Subject: Robot arm for our hire fleet

We hire out spraying and welding cells to job shops, and we need a new six-axis robot arm, on its own pedestal and with a thermal spray gun fitted. We would take about 3,000 a year.

It must carry 20 kg at a reach of 1,811 mm, measured from the base's turning axis to the wrist centre. The load's centre of mass may lie 100 mm in front of the tool face and 100 mm to one side. The arm must work all round its base with no dead sector. We need at least 150°/s on the three large axes, 300°/s on the wrist axes, and a repeatability of ±0.1 mm.

Tools fit a face to ISO 9409-1-63-4-M6. A hose bundle 40 mm thick must pass through the forearm and the tool face. Our gun weighs about 3 kg and has two M6 threads 34 mm apart in its foot. It is live when it fires, so no metal may join it to the arm.

The arm must also bolt to our customers' frames, which have four M16 threads on a 300 mm square. On the pedestal, that face stands 400 mm above the floor to suit our turntables. The foot must fit a 700 mm square, and the whole machine must stay under 400 kg for our lifting gear. The control cabinet is separate and gives 200 V three-phase, 3 kW. The booths are full of metal dust, so we ask for IP54.

Hirers are hard on machines. Arms get driven into the ends of their travel, and they are moved often. The gearboxes must survive such a knock, and our fitters must be able to put the rest right on site with hand tools.

**Design reasoning**

**What 20 kg does to each axis**

The load's centre may lie 200 mm ahead of the wrist centre and 100 mm aside, which is 224 mm away. That puts 20 × 9.81 × 0.224 = 44 N·m on J4 and J5, and 20 N·m on J6. At full stretch the load is 1.885 m from J2 and 1.095 m from J3, or 370 and 215 N·m.

The links add their own weight. I estimate 42 kg for the upper arm, 38 kg for the elbow and 23 kg for forearm and wrist. On J3 that is 23 kg at 0.6 m and 38 kg at 0.13 m, about 185 N·m, so J3 must hold 400. On J2 the links add about 820 N·m, so J2 must hold 1,190.

**Reach, and where the weight sits**

J2 stands 150 mm ahead of J1. An upper arm of 790 mm, an elbow offset of 250 and a forearm of 835 give 150 + 790 + √(250² + 835²) = 1,812 mm.

A spring or gas balancer would relieve J2, but it is one more part to wear and to knock. On estimated masses the chosen drive has 2.5% in hand without one, which isn't shown until the links are weighed. If they are heavier, J2 needs lighter castings or a balancer after all.

Base and turret are cast iron and the upper arm is ductile iron, for stiffness. The castings beyond J3 are aluminium A356. J3 has only 12 N·m to spare, and each kilogram in the middle of the forearm costs it 6 N·m, so iron is out of the question there.

**Keeping the middle of the arm free for hoses**

A motor in line with the forearm is the simplest J4 drive, but it stands in the hose way. Hoses outside the arm would snag and whip. So J4's motor hangs below the axis and drives an upright hypoid pinion, 32 mm off centre, on a ring gear round the hose way. A stainless pipe of 50 mm bore walls the hoses off from motors and wiring.

J5 and J6 could be driven from the elbow by concentric shafts, but these would have to surround the pipe and would swell the forearm. Two 54 mm square motors beside the pipe fit in a bulge instead. J5 hangs on one cheek. J6 turns a hollow spindle through a 19:38 bevel pair, which fits round the 50 mm bore inside a barrel 110 mm across.

**Drives against loads**

- J1: 9.5 N·m through 140:1, rated 980 N·m. The J1 reducer's bearings also take J2's peak reaction of 3,060 N·m and 123 kg acting 150 mm ahead, together 3,240 N·m against 3,920.
- J2: 9.5 × 161 × 0.8 = 1,220 N·m, against 1,190.
- J3: the reducer limits it to 412 N·m, against 400.
- J4: 1.6 × 65 × 0.75 = 78 N·m, against the load's 44 and a smaller share from the lopsided forearm.
- J5: it holds its own 44 N·m and, through the bevel pair, half of J6's, so 54. The motor gives 1.27 × 71.25 × 0.68 = 62 N·m, rated 60.
- J6: rated 32 N·m, against 20.

J1 to J3 use bought cycloidal reducers with their own main bearings. The hypoid sets don't lock themselves, and every motor has a spring brake.

**Ring gears that must not slip**

The J4 and J5 ring gears are screwed through crossed roller bearings into aluminium. Their faces lie in grease, and with poor friction J5's screws could slip at its 150 N·m peak. Two hardened 6 mm dowels on a 65 mm circle take it alone: 150 / 0.065 = 2.3 kN each, or 82 MPa in shear. They stand in radial slots in gear and bearing, so they take torque and leave the centring to a sleeve at J4 and a spigot at J5. Shims set the hypoid and bevel meshes, and the bevel pair is lapped to 0.03 mm.

**Stops that give way before the gearbox**

A rigid stop would send the whole blow through the reducer. At J2 and J3 I use a steel post with a thin neck in a polyurethane sleeve. The neck bends at an estimated 2.6 to 4.3 kN·m on J2 and 1.2 to 1.9 on J3. The reducers bear 6.1 and 2.06 for a moment. J2's own drive peaks at 3.06 kN·m, and J3's with the arm's weight at 1.03 + 0.4 = 1.43, so uncapped both may already bend a soft post. One M6 screw holds each post, so a fitter can change it on site.

J5 has a plain steel block at ±144°. J1 passes a full turn, so a fixed stop can't serve it. Base and turret have threads for a trailing one.

**A gun that touches no metal**

The gun's foot stands on a 15 mm laminate pad. Its two M6 screws, 34 mm apart as asked, run in laminate bushes through the bracket, and their heads bear on a second laminate block behind. The pad has its own screws, which end 5 mm below its front face and clear of the foot.

**Leads that turn with the arm**

The harness makes a free half coil and rises through the hollow J1 reducer, 640 mm in all. It loops outside J2 and J3 in sleeves. The wrist leads take J4's ±200° as a spiral 845 mm long in the back of the elbow casing. These loops bend tighter than I would like. Before release their radii must be checked against what the leads bear in motion, and the loops widened where they fall short; even then they count as wear parts. The wrist leads unplug behind the elbow cover.

**Castings, sheet and bar at 3,000 a year**

Base, turret, upper arm, elbow, forearm, wrist housing and swing body have undercut rooms, so they are cast in sand round cores and milled. That asks for core prints: the upper arm's three core holes are closed with 60 mm plugs. The forearm cover needs no core and is cast in a permanent die. The motor hood is moulded in ABS, with edges that lean 3° so that the mould can shut along them. The other covers and the cable brackets are laser-cut sheet. The pedestal is two 20 mm plates welded to a 273 mm tube. The spur gears are hobbed, case-hardened and ground.

**Building and mending it**

Base, J1 reducer and turret go on the pedestal as one unit; J2, upper arm and elbow follow. The wrist is built on the bench and screwed to the forearm, which then enters the elbow from the front. The ring gear, pinion and liner go in from behind and below.

The wrist motors are screwed in from the gear room, so changing one means taking the wrist off. J1 to J4 motors come off from outside, J1's and J2's after the hood and J4's after the elbow cover. Each brake goes with its motor, so the arm must be held first. A dead motor may leave it in any pose, so for J2 and J3 the forearm must hang in a sling from the lifting gear. The tool must come off before the motor of J4, J5 or J6 does, and for J4's the forearm must also be tied against rolling.

**Check against the brief**

The model that follows lacks nine things called for here: a plate that closes the base below, a ring that restores the tool face's recess, caps on the gun's live screw heads, the gun's hoses inside the arm, a trailing stop at J1, one with more give at J2, a yielding one at J5, IP65 in the motors' order text and the tape round the outer motors' plugs. All nine hold up its release.

- 20 kg at 1,811 mm: the reach is met; the load is to be tested. On estimated masses J2 and J3 have only 2 to 3% in hand. This is the weakest point of the design; the links must be weighed.
- All round: met, ±185°.
- Speed: met by the drives' ratings, 175°/s on the slowest large axis and 360°/s on the slowest wrist axis. Lifting the full load at full stretch is missed: at 150°/s J2 alone needs 1,190 × 2.62 / 0.8 = 3.9 kW, more than the supply gives. The buyer must choose there between a slower lift and a stronger cabinet.
- ±0.1 mm: to be tested.
- Tool face: four M6 and a pin on 63 mm, met. The hose way takes the place of the standard's centring recess, so tools centre on an 80 mm rim: missed in that detail. For tools without hoses, a loose ring must restore the recess; how it seats in the plain hose way has still to be worked out.
- 40 mm bundle: met in width; the narrowest place is 48 mm, in the gun bracket. Missed for the gun's own hoses, which run outside the arm, hung from the booth's roof. They must move inside, in a sleeve that insulates them from the earthed pipe; that sleeve, and the hoses' bend from the tool face to the gun's rear, have still to be worked out. With a 20 kg tool, a bundle there takes from J3's 12 N·m. How far J5 can swing with so thick a bundle is to be tested.
- Insulated gun: met in layout; the voltage it withstands is to be tested. Missed behind the bracket, where the live screw heads pass the wrist's grease plugs with only about 4 mm of air. Insulating caps half as thick as that gap must cover them where they stand, since sinking them would halve the laminate before the bracket; how the caps hold on the heads has still to be worked out.
- Four M16 on 300 mm, at 400 mm height: met.
- Foot: met, 590 mm square.
- Mass: arm, pedestal and gun make 250 + 93 + 3.5 = 347 kg by estimate, against 400: met. For frequent moves the turret has two M12 threads for eyebolts; lifting the whole machine by them is to be tested.
- 200 V: met. 3 kW: missed in that lift, otherwise to be tested. The motors' ratings add up to 7.5 kW, so the duty must keep the average down.
- IP54: missed at the base, which is open below to the pedestal and its 6 mm drain hole; to be tested elsewhere. A gasketed plate must close the base below, sunk into the foot so that this stays flat for any frame. How the harness's free half coil turns above it without chafing has still to be worked out. Lip seals, O-rings and gaskets close the joints and the wrist motors' bay. The motor hood, arm cover and elbow cover are open, so the motors must be bought to IP65, which their order text doesn't ask for yet. The plugs on the motors of J1 to J4 aren't tight by themselves: once mated, each must be wound with self-fusing silicone tape from its socket to its leads, and afresh after a motor change.
- Knocks: to be tested at J3, and by estimate missed at J2 at full speed and stretch. By estimate the posts yield before their own reducers are overloaded, at J3 with only 8% in hand, but how much of a full-speed blow a bending neck takes up is open. At J2 load and links, about 154 kg·m² at full stretch, bring ½ × 154 × 3.05² = 720 J. Even at 4.3 kN·m that takes 0.17 rad, or 27 mm at the post, which is only 30 mm tall. A stop with more give, and the room for it, have to be worked out there. A blow at J2 also tilts J1's bearings, with up to 4.3 + 0.2 = 4.5 kN·m against a rated 3.92. For a moment such bearings usually bear twice their rating, here 7.84, which the maker must confirm. Over the last 10° before a stop the cabinet, which isn't part of this model, must cap the drive toward it, at 1.3 kN·m on J2 and 0.7 on J3. With the arm's weight that makes 1.3 + 1.19 = 2.5 and 0.7 + 0.4 = 1.1, just too little to bend a soft post. Missed at J5, whose block doesn't yield. At 360°/s the load alone brings ½ × 20 × 0.224² × 6.28² = 20 J, and to take that up at the drive's 150 N·m peak a stop must give by 20 / 150 = 0.13 rad, or about 7.5°. The range ends only 4° before the block, so block, keel and range have to be worked out together. Missed at J1, J4 and J6, which have no stop as delivered; only the controller keeps them from winding up leads and hoses. J1 needs a trailing stop that yields. Its swing has to be worked out, and a neck that bends above the drive's 2.45 kN·m peak but below what the reducer bears for a moment. At J4 and J6 a safety-rated limit in the cabinet must cut the drives 2° past their ranges, at ±202° and ±452°; how far they then run on, and whether the leads bear it, is to be tested.
- Repair on site: met for stops and outer motors, to be tested for the wrist motors and the harness. Eight M5 screws free the wrist and four M4 each motor, all by hand key, but the hoses must be drawn out first, and the joint greased and sealed afresh in a dusty booth. After a hard emergency stop the J3 dowels may bed into the aluminium, so that axis's zero must be checked.

design.py (build123d, millimetres) builds the pieces and their assembly, and ends with product, the parts list, where each made piece names the folder of its shop programs. Its other words: bodies: what moves as one, the first standing still; joins: how the copies of a body hold; joints: a tree, each at 0 in the pose drawn; stops: copies that meet at the end of a range; couples: gears, screws, belts and cables; cables: drawn only; order: each copy with the way it comes from, and how far; show: about six seconds of the product at work; stands: false if it is held, hung or bolted down; mounted: what a wall, door or bench holds; yearly: how many are made in a year; spec: the ratings, loads, sizes and flows of such a product; drives: what moves each axis; tools: tool points with their payload; harnesses: wires and cables with their ends, holds and runs, cut to length. Part 1 of 5:

FILE: design.py
"""Six-axis hollow-wrist arm, 20 kg at 1811 mm, on its pedestal, with a spray gun."""
import math
from collections import namedtuple
from functools import cache

from build123d import *


def polar(r, angle, at=(0, 0)):
    return at[0] + r * math.cos(math.radians(angle)), at[1] + r * math.sin(math.radians(angle))


def bolt_circle(pcd, count, start=0.0, at=(0, 0)):
    return [polar(pcd / 2, start + 360 * k / count, at) for k in range(count)]


def grid(us, vs):
    return [(u, v) for u in us for v in vs]


def both(half):
    return -half, half


# ---------------------------------------------------------------- axes and pose
SHOULDER = (150, 525)  # J2 ahead of J1, and above the mounting face
UPPER_ARM, ELBOW_OFFSET, FOREARM, HAND = 790, 250, 835, 100
POSE = {"J1": -2, "J2": 17, "J3": -33, "J4": 82, "J5": -90, "J6": -24}  # J3 against the upper arm
TRAVEL = {"J1": both(185), "J2": (-100, 160), "J3": (-92.5, 222.5), "J4": both(200), "J5": both(140), "J6": both(450)}
# J2, J3 and J5 have hard stops. J1 passes a full turn, so base and turret carry the seats of an optional stop; J4 and J6 have none.

# ---------------------------------------------------------------- shop standards
STOCK = 2.5  # on cast faces that are machined
LEAD_IN = 0.5
EDGE_BREAK = 0.3  # on the cut edges that a hand meets; the programs cut it, and it is not drawn
SLOT_TRAVEL = 2  # a dowel that only clocks a piece stands in a slot this much longer than wide, which points at what centres the piece
RAMP, RAMP_ANGLE = 2.5, 20  # the lead-in that an O-ring or a seal's lip rides up
PLAY = 0.04  # off a spigot that slides into its seat
TIGHT = 0.02  # interference of a pressed seat
CLOSE = 0.02  # off a spigot that centres a reducer, a bearing or the tool
SNUG = 0.01  # off a ground seat on which cones and a keyed gear slide: g5
COVER_PLAY = 0.16  # off a cover's spigot that carries an O-ring
SHIM = 0.5  # drawn at the middle size; the fitter picks 0.2 to 0.8. A shim sets either a mesh or a bearing, never both
WEAR = 0.3  # wall of the steel sleeves on which lip seals run
RUN = 0.1  # between the rings of a bought unit
GASKET, SEATED = 1, 0.8  # flat rubber, free and squeezed
GROMMET, SQUEEZE = 12, 0.7  # rubber plugs round a harness: their thickness, and what they give a side. The bundle is filled with sealant there
LUG = 1  # a ring terminal under its screw
MARK = 2  # width of the witness marks, which line up across a joint at its zero
PITCH = {3: 0.5, 4: 0.7, 5: 0.8, 6: 1.0, 8: 1.25, 10: 1.5, 12: 1.75, 16: 2.0}
FINE = {8: 0.75, 12: 1.0}  # pitch under the bearing nuts
TAP_DRILL = {3: 2.5, 4: 3.3, 5: 4.2, 6: 5.0, 8: 6.8, 10: 8.5, 12: 10.2, 16: 14.0}
CLEAR = {4: 4.5, 5: 5.5, 6: 6.6, 8: 9, 10: 11, 12: 13.5, 16: 18}
KEYS = {10: (3, 1.4), 12: (4, 1.8), 15: (5, 2.3), 16: (5, 2.3), 19: (6, 2.8), 24: (8, 3.3)}  # DIN 6885: width, depth in the hub
KEY_LENGTH, SQUARE_KEY = 12, 14  # form A with round ends, form B with square ones
SHEET, STRAP, STIFF, BEND_K = 2, 3, 4, 0.38  # covers; cable brackets; the cable guide and bearing retainers. Bends have a radius of one thickness

# ---------------------------------------------------------------- pedestal and base
PLATE, PEDESTAL = 20, 400
FLOOR_PLATE, TOP_PLATE, COLUMN_D = 590, 352, 273
COLUMN_WALL = 8
ANCHORS = [p for p in grid((-255, 0, 255), (-255, 0, 255)) if p != (0, 0)]
ANCHOR_TOP = 44  # the studs are drawn from the floor up
FEET = grid(both(150), both(150))
BASE_SIDE, BASE_FLANGE, BASE_TOP = 343, 20, 238
BASE_WAIST = ((154, 114), (141, 110))  # a rounded square across the flange: half its side and its corners' radius, below and above
BASE_WALL, CEILING = 9, 212
BOX_BACK, BOX_HALF, BOX_TOP = -175, 90, 182
PANEL_SCREWS = grid(both(80), (28, 98, 168))
PANEL_BACK = BOX_BACK - SEATED
SOCKET_AT, BATTERY_AT, EARTH_AT = (0, 144), (20, 80), (-55, 42)  # y, z on the connector plate
EARTH_SEAT, EARTH_SCREWS = -150, grid((62,), (44, 66))  # on a lug inside the box
AIR_INLETS = grid((-50,), (74, 102))
SOCKET_SCREWS, SOCKET_WINDOW = grid(both(16), both(65)), (17.5, 56)  # a heavy-duty housing of size 24 B: holes 130 x 32, cut-out 112 x 35
BATTERY_SCREWS = grid((0,), both(44))
SOCKET_HEIGHT, PLUG_HEIGHT, PLUG_HALF, PLUG_SLANT, GLAND_LENGTH = 22, 61, 21.5, 30, 24
Lead = namedtuple("Lead", "d gland at")  # the cable; its gland across flats, and along the hood
LEADS = {"Power": Lead(26, 42, -14), "Signal": Lead(15, 28, 30)}
DATUM_PIN = (142, 0)
ZERO_PIN = (-141, 0)  # a 6 mm pin drops through the turret into the base at the zero of J1
J1_STOP_SEATS, J1_DOG_SEATS, J1_DOG_FACE = grid((-140,), both(16)), grid((166,), both(14)), 314  # two M10 each

# ---------------------------------------------------------------- motors
Motor = namedtuple("Motor", "side length spigot pilot pcd screw shaft reach end_screw watts torque amps rpm grams")
# Standstill torque and current, and top speed. At the top speed of its axis, no winding's back-EMF passes 180 V.
AXIS_MOTOR = Motor(130, 175, 110, 6, 145, 8, 24, 48, 8, 2500, 9.5, 15, 5000, 11000)
ELBOW_MOTOR = Motor(112, 170, 95, 6, 130, 8, 19, 40, 6, 1200, 3.8, 6, 5000, 5800)
ROLL_MOTOR = Motor(80, 125, 70, 3, 90, 5, 12, 36, 5, 500, 1.6, 2.4, 4500, 2900)
WRIST_MOTOR = Motor(54, 150, 50, 3, 60, 4, 10, 40, 4, 400, 1.27, 2.4, 6000, 1900)  # with a tapped flange, and sockets that face backward
COLLAR = 2  # the shaft's shoulder stands this far out of the spigot

# ---------------------------------------------------------------- gearing
Pair = namedtuple("Pair", "module pinion wheel width")
J1_SPUR, J4_SPUR, BEVEL = Pair(2, 22, 84, 16), Pair(1, 24, 78, 12), Pair(2, 19, 38, 8)
WRIST_SPUR = {"J5": Pair(0.8, 24, 57, 10), "J6": Pair(1, 24, 36, 10)}
RATIO = {"J1": 36.75, "J2": 161, "J3": 140, "J4": 20, "J5": 30, "J6": 15}  # of the cycloidal and hypoid stages
STARTS = 2  # of each hypoid pinion; with offset angles over 30 degrees, the sets are 70 to 80% efficient in grease and none locks itself
BACKLASH, BEVEL_BACKLASH = 0.05, 0.03  # off each spur gear's teeth, in modules; in the lapped bevel pair, in mm
# Two hardened dowels between the screws lock each of the J4 and J5 ring gears to its link. They are pressed home in the link,
# slide through radial slots that the makers wire-cut in the bearing's inner ring and in the gear, and end flush with the gear's web.
RING_DOWEL, RING_DOWEL_DEPTH, RING_DOWEL_LENGTH = 6, 12, {"J4": 40, "J5": 32}
RING_DOWEL_SEAT, RING_SLOT = RING_DOWEL - TIGHT, (RING_DOWEL + 0.5, RING_DOWEL + SNUG)  # the slot's width is F7


def centres(pair):
    return pair.module * (pair.pinion + pair.wheel) / 2


# ---------------------------------------------------------------- bearings and seals
Ring = namedtuple("Ring", "bore outside width")
Taper = namedtuple("Taper", "bore outside width cone cup")
CENTRE_BEARING, TAPER_BEARING = Ring(80, 100, 10), Taper(20, 42, 15, 15, 12)  # 6816, 32004
SHAFT_BEARING = CROSS_BEARING = Taper(15, 35, 11.75, 11, 10)  # 30202
WHEEL_BEARING, TAIL_BEARING = Ring(15, 28, 7), Ring(60, 78, 10)  # 6902, 6812; their outer rings float
J4_BEARING, J5_BEARING, J6_BEARING = Ring(80, 165, 22), Ring(55, 120, 15), Ring(70, 86, 8)  # crossed rollers; those of J4 and J5 have plain screw holes in both rings
# On the J4 pinion and the cross shaft the taper rollers stand back to back on the shoulder of a sleeve, and shims on the shaft set the mesh.
# The nut sets the preload on J4; on the cross shaft a ground spacer between the cones does, so that the nut can clamp the ring gear.
# On the wrist pinions they stand face to face, cone against cone, with a ground steel spacer between the cups: warmth doesn't change their preload.
# The front shim sets the mesh, and the rear one lets the keeper nip the cups through a tube that grows as the housing does.
CONE_SPACER, CUP_SPACER = Ring(15.1, 20, 4), Ring(32, 34.9, 2 * (SHAFT_BEARING.width - SHAFT_BEARING.cup))
SHIMS = {"Taper": Ring(20, 28, SHIM), "Shaft": Ring(25, 35, SHIM), "Gear": Ring(15, 21, SHIM)}  # DIN 988
BEARING_NUTS = {8: Ring(8, 16, 5.3), 12: Ring(12, 22, 5.4)}
SEALS = {"J1": Ring(190, 210, 10), "Pipe": Ring(65, 85, 10), "J2": Ring(160, 176, 8), "J3": Ring(110, 126, 8), "J4": Ring(110, 130, 12),
         "Liner": Ring(80, 95, 8), "J5": Ring(80, 95, 8), "J6": Ring(75, 90, 8), "Spindle": Ring(60, 80, 8)}
DUST_LIPS = ("J6", "Spindle")  # the seals beside the gun have a second lip
J1_ROWS, J2_ROWS, J3_ROWS = (259, 294), (-16, 19), (3, 30)  # of the reducers' main bearings
CORD, GROOVE = 3, (2.4, 4)  # O-rings, and their groove's depth and width: squeezed 20%, filled 74%
FACE_RINGS = {"Motor": 115, "J3 motor": 100, "Carrier": 95, "Pipe": 70, "Hub": 30}  # bores of the O-rings that lie in a face

# ---------------------------------------------------------------- J1 and turret
J1_CASE_D, J1_CASE_FROM, TURRET_FOOT, PLATFORM, DECK = 266, 242, 300, 340, 372
PLATFORM_R = 150
J1_SPIGOT, PILOT = 214, 3
J1_CARRIER_SCREWS, J1_CASE_SCREWS = bolt_circle(150, 12, 15), bolt_circle(238, 10, 30)
CENTRE_GEAR_Z, CENTRE_BORE, CENTRE_SCREWS = 324, 72, bolt_circle(102, 6)
GEAR_ROOF, PIPE_SEAL, PIPE_TOP, J1_CASE_HEADS = 344, 357, 369, 268
NECK_R, NECK_BORE, NECK_TOP = 38.5, 62, 388  # the turret closes over the pipe's mouth, with a grommet round the harness
J1_MOTOR_ANGLE = 120
J1_MOTOR_AT = polar(centres(J1_SPUR), J1_MOTOR_ANGLE)
CLAMP_PITCH, CLAMP_FOOT = 30, 16  # cable brackets: screw to screw, and screws to the outside of the leg
PIPE_FLANGE, PIPE_PILOT, PIPE_SCREWS = 6, 66, grid(both(CLAMP_PITCH / 2), both(42))
BASE_TIE = 55  # from this height the harness makes a free half coil before it rises through the pipe
DRUM_R, DRUM_FACE, J2_SEAT, J2_MOTOR_Y = 121, -119, -84, 8
J2_CASE_D, J2_SPIGOT, J2_FLANGE = 221, 186, 24
J2_CASE_SCREWS = bolt_circle(203, 16, 11.25)
J2_NOSE, J2_INPUT = 34, 95
FLANK = -112
# A stop is a steel post whose thin neck stands in a polyurethane sleeve. In a crash the neck bends, and the post is replaced:
# J2 at 2.6 to 4.3 kN m and J3 at 1.2 to 1.9, under the 6.1 and 2.06 that the reducers bear for a moment.
Stop = namedtuple("Stop", "shank socket neck sleeve")
J2_BUFFER, J3_BUFFER = Stop(32, 48, 20, 48), Stop(28, 30, 14, 34)
STOP_LENGTH, STOP_GRIP, STOP_WASHER = 30, 0.5, Ring(6.4, 25, 1.5)  # the sleeve is stretched over the neck
J2_STOP, J2_STOP_FACE = polar(159, 270 - sum(TRAVEL["J2"]) / 2, SHOULDER), -126  # the arm's two sides meet it a degree past the range
HOOD = [(252, 470, 25), (252, 585, 25), (212, 632, 25), (-64, 632, 25), (-64, 405, 25), (205, 405, 25)]
HOOD_END, HOOD_WALL = 194, 3
HOOD_SHUT_OFF = 3  # the lean of its opening's edges, along which the mould's halves shut
HOOD_SCREWS = [(20, 490), (20, 545)]  # y, z on its front
HOOD_TOP_SCREWS = [(90, 20)]
GUIDE_SCREWS = [(64, 462), (64, 492)]
FLANK_CLAMP = (-102, -44)
TURRET_PLUGS, PORT_FACE = [(66, 325)], -PLATFORM_R - 4
TYPE_SCREWS = grid((4, 58), (308,))
FORK_SEATS = [(-142, (-70, 320)), (-117, (-49, 368))]  # face and place of the M12 for a transport bracket
EYE_SEATS = [(HOOD[2][1], (190, -32)), (360, (-120, 24))]  # and of those for two eyebolts, ahead of and behind the folded arm's centre of mass
J1_OUTLET, OUTLET_SEAT, J2_INLET = (-40, -62), 358, (76, 525)  # the second grease ports

# ---------------------------------------------------------------- upper arm and J3
ARM_PARTING, ARM_FACE, HUB_FACE, HUB_FLOOR, HEAD_FACE, HEAD_BACK = -160, -230, -122, -145, -129, -178
HUB_R, HEAD_R, HUB_ISLAND = 112, 82, -153
ARM_WALL = 8
# along the arm, half width at the parting and at the outer edge, its chamfer, inner and outer face
ARM_ROWS = [(0, 101, 89, 4, -129, -212), (95, 97, 88, 10, -129, -230), (130, 92, 85, 12, -129, -230), (250, 77, 75, 14, -149, -230),
            (670, 76, 74, 14, -150, -230), (712, 74, 64, 18, -141, -229), (760, 72, 58, 12, -134, -184), (790, 70, 56, 10, -134, -174)]
HUB_GROUPS = [[polar(38, group), *(polar(60, group + step) for step in (-28.5, -9.5, 9.5, 28.5))] for group in (-90, 30, 150)]
HUB_SCREWS = [p for group in HUB_GROUPS for p in group]
HUB_DOWEL, HUB_SLOT = polar(60, -42), 18
LUG_ROOT, LUG_ROOT_HALF = [(-140, 625), (-186, 672, 20), (-186, 710), (-140, 710)], 24  # a ramp inside the arm backs the stop lug, and feeds it from the head
CORE_HOLES, CORE_PLUG, CORE_SEAT = grid((0,), (250, 420, 590)), 60, -156  # on the inner face
COVER_SCREWS = grid(both(43), (206, 596))
COVER_FROM, COVER_TO, COVER_TAB, COVER_HEIGHT = 150, 636, 62, 32
COVER_TIES = (112, 138, 250, 548, 655, 682)
ARM_EARTH, ARM_EARTH_SEAT = (10, 225), ARM_FACE + 1.5  # under the cover
HEAD_PLUGS = [(0, UPPER_ARM), (0, UPPER_ARM + 31)]
J3_CASE_D, J3_SPIGOT, J3_FLANGE = 159, 130, 14
J3_CASE_SCREWS, J3_CARRIER_SCREWS = bolt_circle(146, 16, 11.25), bolt_circle(76, 10)
J3_NOSE, J3_INPUT = 45, 85
J3_DOWELS = bolt_circle(76, 2, 90)
J3_STOP_R, J3_LUG_HALF, J3_LUG_TIP = 105, 12.8, -80  # the lug's half angle lets it meet the stop half a degree past the range
J3_STOP = polar(J3_STOP_R, 25)

# ---------------------------------------------------------------- elbow and J4
CHEEK, J3_FLOOR, J3_MOTOR_Y = -76, -55, -33
J2_OUTPUT, J3_OUTPUT = J2_SEAT - HUB_FACE + PILOT, CHEEK - HEAD_FACE + PILOT  # the carriers' faces, from the seats of the cases
J4_AXIS = (0, ELBOW_OFFSET)
J4_BACK, J4_CREASE, J4_RIM, J4_FRONT = 97, 187, 226, 236
REAR_FACE, V_RING = J4_BACK - SEATED - SHEET, Ring(52, 62, 7)  # a V-50A, as fitted on the through pipe; its lip runs on the rear cover
J4_SEAT, LINER_BACK, LINER_SEAT, LINER_D, J4_ROOM = 213, 130, 136, 190, 167
LINER_SCREWS, LINER_GROOVE = bolt_circle(179, 6), 4.5
J4_RING_PCD = 97
J4_OUTER_SCREWS, J4_INNER_SCREWS, BACK_SCREWS = bolt_circle(148, 10), bolt_circle(J4_RING_PCD, 10), bolt_circle(204, 8, 22.5)
J4_RING_DOWELS = bolt_circle(J4_RING_PCD, 2, 90)
ELBOW_DECK = 108
DECK_PADS = grid((-50, 28), (-40, 110))
GEARBOX_FLOOR, GEARBOX_ROOF, GEARBOX_FRONT, GEARBOX_SIDES = 82, 122, 214, (-45, 112)
J4_PINION_AT = (165, 32)
J4_MOTOR_AT = (J4_PINION_AT[0] - centres(J4_SPUR), J4_PINION_AT[1])
J4_PLATE, J4_WHEEL_Z, J4_WHEEL_BORE = 10, 96, 16
J4_PLATE_OUTLINE = [(72, -9, 6), (126, -9, 20), (150, -13, 7), (154, -28, 6), (212, -28, 8), (212, 94, 8), (72, 94, 6)]
J4_PLATE_SCREWS = [(203, -8), (203, 72), (150, 86), (84, 86), (164, -18)]
J4_PLATE_DOWELS = [(186, -20), (116, 86)]
J4_RETAINER, J4_RETAINER_FLANGE, J4_RETAINER_SCREWS = 50, 6, bolt_circle(62, 4, 45)
TAPER_TOP = GEARBOX_ROOF + 2 * TAPER_BEARING.width + 4  # the shoulder between the cups is 4 wide
J4_RING_HEADS, J4_KEY = 185, 109
LEAD_HOLE, PLUG_TIE, CHEEK_BACK = (114, -21), (114, 70), J3_MOTOR_Y - 2
COIL_R, COIL_FROM = 74, -145  # where the wrist leads start their spiral round the through pipe
LINER_TIE = polar(COIL_R, COIL_FROM)
J4_SLEEVE_FROM, J4_SLEEVE_TO, J4_SLEEVE_BORE = 131, 233, 76
TIE_FOOT, TIE_HEIGHT = 3, 8
ELBOW_COVER_SCREWS = grid((-28, 96), (104,))
ELBOW_SIDE_SCREW, J4_INLET = (150, 104), (190, 32)
ELBOW_CLAMP = (158, 58)
AIR_OUTLETS, TOOL_SOCKET, BULKHEAD = grid((196,), (60, 34)), (192, -12), 16  # x, z on the cover's far side
J4_PLUG = (165, -20)
J3_INLET, J3_INLET_SEAT = (24, -47), -80  # grease goes in on the motor's side of the reducer, and out at the upper arm's head
J4_MARK = -20  # y of the marks on the casing and on the forearm's flat

# ---------------------------------------------------------------- forearm
# along the forearm; y of the tube's crown, of both edges of the flat, and of the bulge; half height
FOREARM_ROWS = [(238, 53, -5, -36, -66, 59), (275, 53, -9, -38, -69, 62), (298, 53, -12, -52, -80, 64), (352, 52, -18, -105, -112, 66),
                (395, 52, -18, -106, -122, 66), (430, 52, -18, -106, -125, 66), (660, 47, -18, -106, -125, 66)]
FOREARM_WALL, FLAT_WALL = 6, 10  # the flats are thicker where the cover leaves the section open
BORE = 50  # the hollow way for a tool's hoses
THROUGH_PIPE, THROUGH_FROM, THROUGH_TO = 52, 85, 612  # walls it off from the motors and their leads
LEAD_WAY = 270  # the leads pass the collar at this angle
PIPE_TIE, PIPE_CLIP, CLIP_EAR = 108, Ring(THROUGH_PIPE, THROUGH_PIPE + 1.2, 7), 3.4  # the inner end of their spiral is tied to the ear of a clamp on the pipe
LID_SEAT, LID_FROM, LID_TO, LID_RIM = -101, 356, 590, 4
LID_OPENING, LID_CORNERS = 111, (25, 12)  # across the opening under the cover; its rear and front radii
LID_EDGE_SCREWS, LID_END_SCREWS = grid((377, 445, 513, 584), both(60)), grid((363,), both(25))
LID_SCREWS = LID_EDGE_SCREWS + LID_END_SCREWS
SIDE_SEAT, SIDE_SCREWS = 64, grid((501, 583), (-75, -29))
WRIST_MOTOR_X, GEAR_ROOM, WRIST_JOINT, WRIST_FLANGE = 578, 590, 640, 665
MOTOR_SEAT, MOTOR_SEAT_R, MOTOR_SEAT_RELIEF = (81, 56.5), 23, 8  # behind the gear room's floor, for each wrist motor
GEAR_WALL = LID_TO + 7  # the gear room's floor where it passes the cover's seat
Hypoid = namedtuple("Hypoid", "face offset heel toe")  # the ring's tooth tips along J5; the pinion's offset, and the ends of its teeth short of the wrist centre
HYPOID = {"J5": Hypoid(83, 28, 50, 36), "J6": Hypoid(87, -20, 34, 20)}  # each mesh has its own plane: the J6 pinion passes 1.5 over the J5 teeth
PINION_TIPS, PINION_RISE, WRIST_MOTOR_Z = 19, 7, 27.5  # across a pinion's teeth; its axis over the ring's tips
SHAFT_AT = {j: (-mesh.face - PINION_RISE, mesh.offset) for j, mesh in HYPOID.items()}
WRIST_MOTOR_AT = {j: (y + math.sqrt(centres(WRIST_SPUR[j]) ** 2 - (WRIST_MOTOR_Z - abs(z)) ** 2), math.copysign(WRIST_MOTOR_Z, z)) for j, (y, z) in SHAFT_AT.items()}
WRIST_SCREWS = grid((-76, -58, -40), both(59.5)) + grid((-24,), both(38))
WRIST_DOWELS = grid((-25,), both(52))
KEEPER, KEEPER_SCREWS = 10, [(-107, 8), (-78, 2), (-92, -44), (-75, 46)]
FOREARM_PLUG = (620, -66)

# ---------------------------------------------------------------- wrist: stations along J5, outward from the wrist centre
NOSE, J5_SEAT, CAP_SEAT = 50, 60, 108
CHEEK_R, NOSE_R, SWING_R, BARREL_R = 70, 64, 60, 55
WHEEL_FROM, WHEEL_TO, WRIST_WHEEL_BORE, SHAFT_SEAT = 607, 642, 10, 756
CONE_BACKS = SHAFT_SEAT - SHIM - SHAFT_BEARING.width
J5_RING_PCD = 65
J5_OUTER_SCREWS, J5_INNER_SCREWS, CAP_SCREWS = bolt_circle(105, 8, 22.5), bolt_circle(J5_RING_PCD, 8, 22.5), bolt_circle(131, 8)
J5_RING_DOWELS = bolt_circle(J5_RING_PCD, 2, 90)
WRIST_KEY, J5_RING_HEADS, SPACER = 618, 80, (19, 15.4)
BEVEL_SEAT, BEVEL_BORE, CROSS_SEAT, CROSS_SLEEVE, SWING_HUB, CROSS_NUT, CROSS_END = 32.5, 16, 47, 45, 71, 95, 104
SLEEVE_TOP = SWING_HUB + 1
CROSS_KEYS = [(BEVEL_BORE, BEVEL_SEAT + SQUARE_KEY / 2), (CROSS_BEARING.bore, 81.5)]  # seat and station; the bevel pinion is pressed on, and the J6 ring slides
CROSS_TOP = CROSS_SEAT + 2 * CROSS_BEARING.cone + CONE_SPACER.width
JACKING_HOLES = bolt_circle(40, 2, 90)  # two M5 lift the J6 ring off its shim
J5_STOP_ANGLE, KEEL, BLOCK, BLOCK_SEAT = 144, 36, 10, -53  # the flanks of the swing body's keel meet a block that is let into the housing
J5_STOP = grid((FOREARM - 80, FOREARM - 94), (0,))
WRIST_PORT, WRIST_PORT_SEAT = (FOREARM + 5, -87), 67.5  # one on each flank, to fill and to drain
# stations along J6
BACK_LAND, BARREL_BACK, BARREL_FRONT, RETAINER, WHEEL_BACK = -54, -50, 80, 12, 52
LAND_TOP, LAND_GAP = 12, 41  # the raised land on the back is a U round the seal
J6_SEAT = BARREL_FRONT - 2  # the retainer's spigot enters the bearing's bore this far
SPINDLE_D, SPINDLE_TAIL, TAIL_D, TAIL_SEAT = 55, -52, 54, -39  # the tail sleeve is pressed on while the spindle stands on its flange
RETAINER_SCREWS, SPINDLE_SCREWS = bolt_circle(100, 6, 30), bolt_circle(62, 8, 22.5)
J6_SHOULDER, SPINDLE_END, SPINDLE_HEADS, SPINDLE_DOWEL = 81, 75, 89, polar(31, 180)
# Tool face ISO 9409-1-63-4-M6: four M6, a 6 H7 pin and an 80 h8 rim; the hollow way takes the place of its recess
TOOL_SCREWS, TOOL_DOWEL, TOOL_RIM = bolt_circle(63, 4, 45), polar(31.5, 0), 80
SWING_PLUGS = grid((0,), both(46.5))

# ---------------------------------------------------------------- gun
BRACKET, BRACKET_RECESS, INSULATOR = 10, 2, 15
BRACKET_BACK = HAND - BRACKET_RECESS
BRACKET_OUTLINE, INSULATOR_OUTLINE = [(-44, -44, 43), (44, -44, 43), (44, 118, 3), (-28, 118, 3), (-44, 30, 20)], ((-28, 42), (91, 117))
GUN_BACK, GUN_FRONT, GUN_SIDE, GUN_MIDDLE, GUN_HOSE = -46, 86, 58, 26, 20
PAD_SCREWS, INSULATOR_SCREWS = grid(both(16), (74,)), grid((-10, 24), (104,))
# No metal joins the gun to the bracket: its foot stands on a laminate pad, and its screws pass through bushes and bear on the insulator.
PAD_OUTLINE, GUN_FOOT = (INSULATOR_OUTLINE[0], (62, INSULATOR_OUTLINE[1][1])), 14
BUSH, BUSH_HOLE = Ring(6.2, 8, 2 * INSULATOR + BRACKET - 0.5), 8.2

# ---------------------------------------------------------------- standard parts
CAP_HEADS = {4: (7, 3), 5: (8.5, 4), 6: (10, 5), 8: (13, 6), 10: (16, 8), 12: (18, 10), 16: (24, 14)}  # head, key
BUTTON_HEADS = {4: (7.6, 2.5), 5: (9.5, 3), 6: (10.5, 4), 8: (14, 5)}
HEXAGONS = {6: (10, 4), 8: (13, 5.3), 12: (18, 7.5), 16: (24, 10)}  # across flats, a bolt's head
WASHERS = {6: Ring(6.4, 12, 1.6), 12: Ring(13, 24, 2.5), 16: Ring(17, 30, 3)}
LOCK_WASHER, COVER_WASHER = Ring(6.4, 11, 0.7), Ring(8.4, 15, 0.8)
END_WASHERS = {4: Ring(4.3, 15, 1.2), 5: Ring(5.5, 18, 2), 8: Ring(9, 28, 3)}

# ================================================================ sketches and features
# A side is named by its outward normal. Sketches on it are in (y, z), (x, z) or (x, y).
AXES = {"X": Vector(1, 0, 0), "Y": Vector(0, 1, 0), "Z": Vector(0, 0, 1)}
PLANES = {"X": Plane.YZ, "Y": Plane.XZ, "Z": Plane.XY}
FEATURES = []  # each machined feature, in the order it is cut; the machine programs are written from it


def normal(side):
    return AXES[side[1]] * (1 if side[0] == "+" else -1)


def plane(axis, level):
    return Plane(AXES[axis] * level, PLANES[axis].x_dir, PLANES[axis].z_dir)


def on(side, level, at=(0, 0)):
    """The place at a point of that side, its z pointing out."""
    return Location(Plane(plane(side[1], level).from_local_coords(at), PLANES[side[1]].x_dir, normal(side)))


def note(kind, **sizes):
    FEATURES.append({"kind": kind, **sizes})


def outline(corners):
    """A polygon; a third number rounds that corner."""
    turn = sum(a[0] * b[1] - a[1] * b[0] for a, b in zip(corners, [*corners[1:], corners[0]]))
    with BuildSketch(mode=Mode.PRIVATE) as sketch:
        Polygon(*[c[:2] for c in corners][::1 if turn > 0 else -1], align=None)
        for u, v, *radius in corners:
            if radius and radius[0]:
                fillet(sketch.vertices().sort_by_distance((u, v, 0))[0], radius[0])
    return sketch.sketch.face()


def oblong(us, vs, radius=0):
    return outline([(us[0], vs[0], radius), (us[1], vs[0], radius), (us[1], vs[1], radius), (us[0], vs[1], radius)])


def around(points, margin, radius=0):
    us, vs = zip(*points)
    return oblong((min(us) - margin, max(us) + margin), (min(vs) - margin, max(vs) + margin), radius)


def disc(d, at=(0, 0)):
    with BuildSketch(mode=Mode.PRIVATE) as sketch:
        with Locations(at):
            Circle(d / 2)
    return sketch.sketch.face()


def slot(length, width, at=(0, 0), angle=0):
    with BuildSketch(mode=Mode.PRIVATE) as sketch:
        with Locations(at):
            SlotOverall(length, width, rotation=angle)
    return sketch.sketch.face()


def octagon(wide, high, flat, at=(0, 0), radius=4):
    quarter = [(wide, flat), (flat, high)]
    half = quarter + [(-u, v) for u, v in quarter[::-1]]
    return outline([(at[0] + u, at[1] + v, radius) for u, v in half + [(-u, -v) for u, v in half]])


def pad(axis, sketch, start, end, mode=Mode.ADD):
    return extrude(plane(axis, start) * sketch, amount=end - start, dir=AXES[axis], mode=mode)


def blend(axis, stations, mode=Mode.ADD):
    return loft([plane(axis, level) * sketch for level, sketch in stations], ruled=True, mode=mode)


def spun(profile, axis="Z", at=(0, 0), mode=Mode.ADD):
    """A profile of (radius, station) revolved about an axis through at."""
    place = on("+" + axis, 0, at)
    return revolve(place * (Plane.XZ * outline(profile)), Axis(place.position, AXES[axis]), mode=mode)


def steps(start, *lengths):
    """A stepped profile from a station, by (diameter, up to station)."""
    points = []
    for d, end in lengths:
        points += [(d / 2, start), (d / 2, end)]
        start = end
    return points


def sleeve(outside, inside=None, mode=Mode.ADD):
    return spun(outside + (inside or [(0, outside[0][1]), (0, outside[-1][1])])[::-1], mode=mode)


def turned(outside, inside=None, edge=LEAD_IN, thread=None):
    """A lathe piece about z, its outside corners chamfered. thread: (size, from, to)."""
    loop, profile = outside + (inside or [(0, outside[0][1]), (0, outside[-1][1])])[::-1], []
    for a, b, c in zip([loop[-1], *loop[:-1]], loop, [*loop[1:], loop[0]]):
        back, ahead = Vector(a) - Vector(b), Vector(c) - Vector(b)
        if edge and b[0] and ahead.cross(back).Z > 0 and abs(back.dot(ahead)) < 1e-6 and min(back.length, ahead.length) > 2.5 * edge:
            profile += [tuple(Vector(b) + way.normalized() * edge)[:2] for way in (back, ahead)]
        else:
            profile.append(b)
    spun(profile)
    note("turned", profile=profile, thread=thread)


def sink(side, level, points, profile):
    """Cuts a round hollow, given as (radius, depth), at each point."""
    cutter = spun([(0, 0), *[(r, -depth) for r, depth in profile]], mode=Mode.PRIVATE)
    add([on(side, level, p) * cutter for p in points], mode=Mode.SUBTRACT)


def outward(side, level, by):
    return level + by * (1 if side[0] == "+" else -1)


def faced(side, level, sketch, stock=STOCK + 1):
    """An open face, milled flat."""
    pad(side[1], sketch, level, outward(side, level, stock), Mode.SUBTRACT)
    note("faced", side=side, level=level, sketch=sketch, stock=stock)


def pocket(side, floor, sketch, height, cutter=20):
    pad(side[1], sketch, floor, outward(side, floor, height), Mode.SUBTRACT)
    note("pocket", side=side, level=floor, sketch=sketch, height=height, cutter=cutter)


def back_faced(side, level, points, sketch, height):
    """Seats that look away from the spindle, each cut through the bore at its point."""
    for p in points:
        pad(side[1], Pos(*p) * sketch, level, outward(side, level, -height), Mode.SUBTRACT)
    note("back_faced", side=side, level=level, points=points, sketch=sketch, height=height)


def ramp_rise(length=RAMP):
    return length * math.tan(math.radians(RAMP_ANGLE))


def bored(side, level, points, d, depth, fit=False, ramp=False):
    """A flat-bottomed bore. A fit is H7 and has a lead-in, or a ramp if an O-ring enters it."""
    mouth = [(d / 2 + ramp_rise(), 0), (d / 2, RAMP)] if ramp else [(d / 2 + LEAD_IN, 0), (d / 2, LEAD_IN)] if fit else [(d / 2, 0)]
    sink(side, level, points, [*mouth, (d / 2, depth), (0, depth)])
    note("bored", side=side, level=level, points=points, d=d, depth=depth, fit=fit, ramp=ramp)


def marked(side, level, start, end, depth=1):
    """A witness mark."""
    run = Vector(end) - Vector(start)
    groove = slot(run.length + MARK, MARK, tuple(Vector(start) + run / 2)[:2], math.degrees(math.atan2(run.Y, run.X)))
    pad(side[1], groove, level, outward(side, level, -depth), Mode.SUBTRACT)
    note("marked", side=side, level=level, points=[start, end], depth=depth)


def spigot(side, level, at, d, depth, clear):
    """A round boss with a lead-in, milled free out to the diameter clear."""
    ring = [(d / 2 - LEAD_IN, 0), (d / 2, -LEAD_IN), (d / 2, -depth), (clear / 2, -depth), (clear / 2, 0)]
    add(on(side, level, at) * spun(ring, mode=Mode.PRIVATE), mode=Mode.SUBTRACT)
    note("spigot", side=side, level=level, points=[at], d=d, depth=depth, clear=clear)


def grooved(side, level, at, ring):
    """The groove of an O-ring in a face."""
    (depth, width), d = GROOVE, FACE_RINGS[ring] + CORD
    add(on(side, level, at) * sleeve(steps(-depth, (d + width, 0)), steps(-depth, (d - width, 0)), Mode.PRIVATE), mode=Mode.SUBTRACT)
    note("grooved", side=side, level=level, points=[at], d=d, depth=depth, width=width)


def point_of(d):
    return d / 2 / math.tan(math.radians(70))  # a 140 degree carbide drill


def drilled(side, level, points, d, depth):
    """Holes through a wall that is depth thick."""
    sink(side, level, points, [(d / 2, 0), (d / 2, depth + 0.5), (0, depth + 0.5 + point_of(d))])
    note("hole", side=side, level=level, points=points, drill=d, deep=depth + 0.5)


def tapped(side, level, points, size, depth, through=False):
    core, depth = TAP_DRILL[size], depth + 2 * PITCH[size] * through
    deep = depth + PITCH[size] * (0.5 if through else 2.5)
    sink(side, level, points, [(size / 2, 0), (size / 2, depth), (core / 2, depth), (core / 2, deep), (0, deep + point_of(core))])
    note("hole", side=side, level=level, points=points, drill=core, deep=deep, tap=size, depth=depth)


def reamed(side, level, points, d, depth, lead_in=False):
    core, deep = round(d - 0.2, 1), depth + 1
    mouth = [(d / 2 + LEAD_IN, 0), (d / 2, LEAD_IN)] if lead_in else [(d / 2, 0)]
    sink(side, level, points, [*mouth, (d / 2, depth), (core / 2, depth), (core / 2, deep), (0, deep + point_of(core))])
    note("hole", side=side, level=level, points=points, drill=core, deep=deep, ream=d, depth=depth, lead_in=lead_in)


def slotted(side, level, at, toward, d, depth):
    """A slot of width H7 for a dowel, which is free in it only toward the other fit."""
    sketch = slot(d + SLOT_TRAVEL, d, at, math.degrees(math.atan2(toward[1] - at[1], toward[0] - at[0])))
    pad(side[1], sketch, level, outward(side, level, -depth), Mode.SUBTRACT)
    note("slotted", side=side, level=level, sketch=sketch, d=d, depth=depth)


def holes(points, d, start, end):
    """Plain holes along z."""
    extrude(Sketch([plane("Z", start) * disc(d, p) for p in points]), amount=end - start, dir=AXES["Z"], mode=Mode.SUBTRACT)


def ring_slots(points, start, end):
    """Radial slots along z in a bought ring: its dowels take torque, and leave the centring to its spigot."""
    for u, v in points:
        pad("Z", slot(*RING_SLOT, (u, v), math.degrees(math.atan2(v, u))), start, end, Mode.SUBTRACT)


def ring_groove(d, middle):
    depth, width = GROOVE
    sleeve(steps(middle - width / 2, (d + 1, middle + width / 2)), steps(middle - width / 2, (d - 2 * depth, middle + width / 2)), Mode.SUBTRACT)
    note("ring groove", floor=d - 2 * depth, middle=middle, width=width)


def keyway(shaft, start, end, twin=False):
    width, depth = KEYS[shaft]
    pad("Z", oblong(both(shaft / 2 + depth) if twin else (0, shaft / 2 + depth), both(width / 2)), start, end, Mode.SUBTRACT)
    note("keyway", width=width, to=shaft / 2 + depth, start=start, end=end)


def key_floor(shaft):
    return shaft / 2 + KEYS[shaft][1] - 0.2 - KEYS[shaft][0]


def keyseat(shaft, middle, side="+X", square=False):
    width = KEYS[shaft][0]
    pocket(side, outward(side, 0, key_floor(shaft)), slot(SQUARE_KEY + width if square else KEY_LENGTH, width, (0, middle), 90), width + 1, cutter=width - 1)


def flank(module, teeth, radius, backlash):
    """Half the angle of an involute tooth at that radius; pressure angle 20 degrees."""
    involute = lambda a: math.tan(a) - a
    base = module * teeth / 2 * math.cos(math.radians(20))
    return math.degrees((math.pi / 2 - backlash) / teeth + involute(math.radians(20)) - involute(math.acos(min(base / radius, 1))))


def tooth_gap(module, teeth, middle, backlash=BACKLASH):
    pitch_r = module * teeth / 2
    root, tip = pitch_r - 1.25 * module, pitch_r + 1.15 * module
    foot = max(root + 0.2 * module, pitch_r * math.cos(math.radians(20)))
    radii = [foot + (tip - foot) * (k / 5) ** 1.5 for k in range(6)]
    left, right = ([polar(r, middle + way * (180 / teeth - flank(module, teeth, r, backlash))) for r in (root, *radii)] for way in (-1, 1))
    with BuildSketch(mode=Mode.PRIVATE) as gap:
        with BuildLine():
            Spline(*left[1:])
            Line(left[-1], right[-1])
            Spline(*right[:0:-1])
            Polyline(right[1], right[0], left[0], left[1])
        make_face()
    return gap.sketch.face()


def tip_d(module, teeth):
    return module * (teeth + 2)


def hobbed(module, teeth, start, end):
    gap = pad("Z", tooth_gap(module, teeth, 180 / teeth), start, end, Mode.PRIVATE)
    add([Rot(0, 0, 360 * k / teeth) * gap for k in range(teeth)], mode=Mode.SUBTRACT)
    note("teeth", module=module, teeth=teeth, start=start, end=end)


Leaf = namedtuple("Leaf", "place flat thick")  # a panel of bent sheet: where it lies in the piece, and in the blank


def panel(leaf, sketch, cutouts=()):
    face = sketch.cut(*cutouts) if cutouts else sketch
    extrude(leaf.place * face, amount=leaf.thick, dir=Plane(leaf.place).z_dir)
    note("panel", face=leaf.flat * face, leaf=leaf)
    return leaf


def fold(leaf, a, b, angle):
    """Bends the edge a to b, which has the panel on its left, up by angle. On the next panel x runs from b to a, and y away from the bend."""
    a, b = Vector(a), Vector(b)
    edge = Pos(b) * Rot(0, 0, math.degrees(math.atan2((a - b).Y, (a - b).X)))
    centre = 2 * leaf.thick if angle > 0 else -leaf.thick
    hinge = Axis((0, 0, centre), (math.copysign(1, angle), 0, 0))
    add(leaf.place * edge * revolve(Plane.XZ * oblong((0, (a - b).length), (0, leaf.thick)), hinge, abs(angle), mode=Mode.PRIVATE))
    allowance = math.radians(abs(angle)) * (1 + BEND_K) * leaf.thick
    note("bend", at=leaf.flat * edge, length=(a - b).length, allowance=allowance, angle=angle)
    return Leaf(leaf.place * edge * Pos(0, 0, centre) * Rot(angle, 0, 0) * Pos(0, 0, -centre), leaf.flat * edge * Pos(0, allowance), leaf.thick)


def blank(thick=SHEET, place=Location()):
    return Leaf(place, Location(), thick)


def screw_holes(size, points):
    return [disc(CLEAR[size], p) for p in points]


def gasket(sketch, window, size, screws):
    with BuildPart() as part:
        panel(blank(GASKET), sketch, [window] + screw_holes(size, screws))
    return part.part


def grommet(seat, bore):
    """Slit, so that it goes round the laid harness; its seat squeezes the slit shut."""
    with BuildPart() as part:
        panel(blank(GROMMET), grown(seat, SQUEEZE), [disc(bore), oblong((0, 2 * bore), both(0.3))])
    return part.part


def grown(sketch, by):
    with BuildSketch(mode=Mode.PRIVATE) as larger:
        add(sketch)
        offset(amount=by)
    return larger.sketch.face()


def shifted(points, by):
    return [(u + by[0], v + by[1]) for u, v in points]


def motor_screws(motor, at=(0, 0), angle=0):
    return bolt_circle(motor.pcd, 4, 45 + angle, at)


# ================================================================ pedestal
def make_floor_plate():
    with BuildPart() as plate:
        pad("Z", oblong(both(FLOOR_PLATE / 2), both(FLOOR_PLATE / 2), 5), 0, PLATE)
        holes(ANCHORS, 20, 0, PLATE)
    return plate.part


def make_column():
    with BuildPart() as column:
        sleeve(steps(0, (COLUMN_D, PEDESTAL - 2 * PLATE)), steps(0, (COLUMN_D - 2 * COLUMN_WALL, PEDESTAL - 2 * PLATE)))
        drilled("+Y", COLUMN_D / 2, [(0, 12)], 6, COLUMN_WALL)  # a drain just over the weld
    return column.part


def top_plate_outline():
    return around([(0, 0)], TOP_PLATE / 2, 8).cut(disc(60)).face()  # the hole vents the weldment


def make_top_plate():
    with BuildPart() as plate:
        pad("Z", top_plate_outline(), 0, PLATE)
        tapped("+Z", PLATE, FEET, 16, PLATE, through=True)
    return plate.part


# ================================================================ base
def base_section(z, wall=0.0):
    half, radius = (low + (high - low) * z / BASE_TOP - wall for low, high in zip(*BASE_WAIST))
    return Rot(0, 0, 45) * around([(0, 0)], half, radius)


@cache
def base_skin():
    with BuildPart() as skin:
        blend("Z", [(z, octagon(half, half, half - 16, radius=8)) for z, half in ((-STOCK, BASE_SIDE / 2 + 0.5), (BASE_FLANGE, BASE_SIDE / 2))])
        blend("Z", [(z, base_section(z)) for z in (5, BASE_TOP + STOCK)])
        fillet(skin.edges().group_by(Axis.Z)[-1], 8)
        blend("Z", [(z, oblong((BOX_BACK - STOCK, -60), both(half), 4)) for z, half in ((-STOCK, BOX_HALF + 4), (BOX_TOP, BOX_HALF))])
    return skin.part


def box_opening():
    return oblong(both(BOX_HALF - 18), (30, BOX_TOP - 16), 10)


@cache
def base_room():
    with BuildPart() as room:
        blend("Z", [(z, base_section(z, BASE_WALL)) for z in (16, CEILING - STOCK)])
        fillet(room.edges().group_by(Axis.Z)[0] + room.edges().group_by(Axis.Z)[-1], 8)
        sleeve(steps(-10, (256, 30), (58, BASE_TOP + 10)))
        pad("X", box_opening(), BOX_BACK - 10, -100)
        pad("X", oblong((50, 84), (10, 78), 6), EARTH_SEAT - STOCK, EARTH_SEAT + 20, Mode.SUBTRACT)  # earth lug
    return room.part

def make_base():
    with BuildPart() as base:
        add(base_skin())
        add(base_room(), mode=Mode.SUBTRACT)
        faced("-Z", 0, oblong((BOX_BACK - 5, 175), both(175)))
        bored("-Z", CEILING - STOCK, [(0, 0)], 176, STOCK)
        grooved("-Z", CEILING, (0, 0), "Pipe")
        faced("+Z", BASE_TOP, disc(310))
        bored("+Z", BASE_TOP, [(0, 0)], SEALS["J1"].bore, PILOT, fit=True)
        bored("+Z", BASE_TOP - PILOT, [(0, 0)], PIPE_PILOT, BASE_TOP - PILOT - CEILING + 1, fit=True)
        grooved("+Z", BASE_TOP - PILOT, (0, 0), "Carrier")
        drilled("+Z", BASE_TOP - PILOT, J1_CARRIER_SCREWS, CLEAR[12], BASE_TOP - PILOT - CEILING)
        tapped("+Z", BASE_TOP, [DATUM_PIN], 8, 14)
        reamed("+Z", BASE_TOP, [ZERO_PIN], 6, 10)
        tapped("+Z", BASE_TOP, J1_STOP_SEATS, 10, 18)
        drilled("-Z", 0, FEET, CLEAR[16], BASE_FLANGE)
        tapped("-Z", CEILING, PIPE_SCREWS, 6, 12)
        faced("-X", BOX_BACK, oblong(both(BOX_HALF + 6), (-STOCK - 1, BOX_TOP + 2)))
        bored("-X", EARTH_SEAT - STOCK, EARTH_SCREWS, 16, STOCK)
        tapped("-X", BOX_BACK, PANEL_SCREWS, 5, 12)
        tapped("-X", EARTH_SEAT, EARTH_SCREWS, 6, 12)
    return base.part


def unit_screws():
    """The socket and the battery box lie on their sides."""
    return [(at[0] + v, at[1] + u) for points, at in ((SOCKET_SCREWS, SOCKET_AT), (BATTERY_SCREWS, BATTERY_AT)) for u, v in points]


def make_connector_plate():
    windows = [Pos(*SOCKET_AT) * oblong(both(SOCKET_WINDOW[1]), both(SOCKET_WINDOW[0]), 3), around([BATTERY_AT], 14, 3)]
    with BuildPart() as plate:
        panel(blank(), around(PANEL_SCREWS, 8, 5), windows + screw_holes(5, PANEL_SCREWS) + screw_holes(6, [EARTH_AT]) + screw_holes(12, AIR_INLETS)
              + screw_holes(4, unit_screws()))
    return plate.part


def make_panel_gasket():
    return gasket(around(PANEL_SCREWS, 8, 5), box_opening(), 5, PANEL_SCREWS)


def make_cable_pipe():
    length, d, nose = PIPE_TOP - CEILING, SEALS["Pipe"].bore, 5.5
    with BuildPart() as pipe:
        turned([*steps(-PIPE_FLANGE, (104, 0), (PIPE_PILOT - PLAY, 21), (d, length - nose)), (d / 2 - ramp_rise(nose), length)], steps(-PIPE_FLANGE, (56, length)), edge=1)
        drilled("-Z", -PIPE_FLANGE, PIPE_SCREWS, CLEAR[6], PIPE_FLANGE)
    return pipe.part


def tie_slots(at, apart=26, angle=90):
    return [slot(9, 4, polar(side, angle - 90, at), angle) for side in both(apart / 2)]


def cable_bracket(leg, margin=14, angle=90):
    """An angle with a bridge for a cable tie near the end of its leg."""
    half = CLAMP_PITCH / 2 + 10
    with BuildPart() as bracket:
        toe = CLAMP_FOOT - 2 * STRAP
        foot = panel(blank(STRAP), outline([(-half, -10, 4), (half, -10, 4), (half, toe), (-half, toe)]), screw_holes(6, grid(both(CLAMP_PITCH / 2), (0,))))
        rise = leg - 2 * STRAP
        panel(fold(foot, (half, toe), (-half, toe), 90), outline([(0, 0), (2 * half, 0), (2 * half, rise, 6), (0, rise, 6)]), tie_slots((half, rise - margin), angle=angle))
    return bracket.part


def make_base_bracket():
    return cable_bracket(CEILING - PIPE_FLANGE - BASE_TIE + 22, 22, 0)


def make_cable_bracket():
    return cable_bracket(44)


# ================================================================ turret
@cache
def hood_body(inset=0.0):
    """The hood's outside, or its room: one degree of draft, and a round far edge."""
    length = HOOD_END - J2_MOTOR_Y - inset
    with BuildSketch(mode=Mode.PRIVATE) as rim:
        add(outline([(x, z, 34) for x, z, _ in HOOD]))
        if inset:
            offset(amount=-inset)
    with BuildPart() as body:
        extrude(plane("Y", J2_MOTOR_Y) * rim.sketch, amount=-length, taper=1)
        fillet(body.edges().group_by(Axis.Y)[-1], 22 - inset)
    return body.part


def hood_opening():
    """Clears the J1 motor and lets the leads in."""
    def section(y):
        lean = (HOOD_END - y) * math.tan(math.radians(HOOD_SHUT_OFF))
        back, step, front, low, sill, top = -80 - lean, 38 + lean, 177 + lean, 390 - lean, 422 + lean, 562 + lean
        return y, outline([(back, top), (step, top, 10), (step, sill, 8), (front, sill, 8), (front, low), (back, low)])

    with BuildPart() as opening:
        blend("Y", [section(J2_MOTOR_Y - 1), section(HOOD_END + 1)])
    return opening.part


def hood_moulding():
    with BuildPart() as hood:
        add(hood_body())
        add(hood_body(HOOD_WALL), mode=Mode.SUBTRACT)
        add(hood_opening(), mode=Mode.SUBTRACT)
    return hood.part


def make_motor_hood():
    with BuildPart() as hood:
        add(hood_moulding())
        drilled("+X", HOOD[0][0], HOOD_SCREWS, CLEAR[5], HOOD_WALL + 1)
        drilled("+Z", HOOD[2][1], HOOD_TOP_SCREWS, CLEAR[5], HOOD_WALL + 1)
    return hood.part


@cache
def turret_skin():
    foot, face = TURRET_FOOT - STOCK, J2_MOTOR_Y
    front, top = HOOD[0][0], HOOD[2][1]
    with BuildPart() as skin:
        spun([(0, foot), (PLATFORM_R, foot), (PLATFORM_R - 1, PLATFORM - 10, 8), (PLATFORM_R - 14, PLATFORM, 8), (106, PLATFORM, 6), (98, DECK - 12, 10), (58, DECK - 12, 5), (54, DECK - 1),
              (NECK_R, DECK - 1), (NECK_R, NECK_TOP, 2), (0, NECK_TOP)])
        pad("Z", Pos(*J1_MOTOR_AT) * Rot(0, 0, J1_MOTOR_ANGLE) * around([(0, 0)], 66, 18), PLATFORM - 12, DECK + STOCK)  # J1 motor seat
        blend("Z", [(TURRET_FOOT + 12, outline([(50, -130, 20), (207, -86, 10), (168, 62, 20), (50, 110, 20)])),  # nose and plinth
                    (PLATFORM + 14, outline([(52, -113, 20), (209, -88, 10), (200, 50, 20), (52, 70, 20)])),
                    (400, outline([(54, -111, 20), (220, -100, 10), (234, 7, 20), (54, 7, 20)])),
                    (470, outline([(54, -111, 20), (244, -108, 10), (244, 5, 20), (54, 5, 20)]))])
        spun([(0, DRUM_FACE - STOCK), (DRUM_R, DRUM_FACE - STOCK), (DRUM_R, -64, 8), (96, -36), (0, -36)], "Y", SHOULDER)
        pad("Y", outline([*HOOD[:3], (75, top, 20), (47, top - 30, 20), (47, 405, 12), HOOD[5]]), -70, face - 0.5)
        pad("Y", outline([(52, 448, 8), (222, 448, 20), (222, 597, 20), (78, 597, 20), (52, 540, 8)]), face - 2, face + STOCK)  # J2 motor seat
        pad("Y", outline([(-92, PLATFORM - 15), (100, PLATFORM - 15), (100, 520), (36, 520), (-18, 452, 30)]), FLANK + 1, FLANK + 19)  # gusset
        pad("Y", oblong((-8, 80), (TURRET_FOOT + 2, PLATFORM - 3), 5), PORT_FACE - STOCK, -110)  # grease port and type plate
        pad("Y", outline([(30, PLATFORM - 12), (72, PLATFORM - 12), (110, 360, 8), (110, 400, 8), (72, 426, 8), (30, 420, 8)]), J2_STOP_FACE, -56)  # J2 stop
        for level, at in FORK_SEATS:
            pad("Y", around([at], 15, 8), level, FLANK + 18)
        pad("Z", disc(34, EYE_SEATS[1][1]), PLATFORM - 10, EYE_SEATS[1][0])
        pad("Z", oblong((-126, -76), (-58, -30), 8), PLATFORM - 10, DECK + STOCK)  # cable bracket seat
        ear = HOOD_WALL + 0.5
        pad("Y", oblong((front - ear - 16, front - ear), (481, 555), 3), face - 2, 27)
        pad("Y", oblong((80, 100), (top - ear - 16, top - ear), 3), face - 2, 27)
    return skin.part


@cache
def turret_room():
    with BuildPart() as room:
        spun([(0, 280), (92, 280), (92, GEAR_ROOF, 3), (28, GEAR_ROOF), (28, NECK_TOP + 10), (0, NECK_TOP + 10)])
        spun([(0, -135), (108, -135), (108, J2_SEAT - 3), (89, J2_SEAT - 3), (89, -60), (84, -56), (84, -38, 6), (62, -16, 6), (51, -16), (51, 20), (0, 20)], "Y", SHOULDER)
        pad("Y", oblong((104, 194), (PLATFORM + 6, 418), 12), -74, 130)  # lightens the plinth
    return room.part
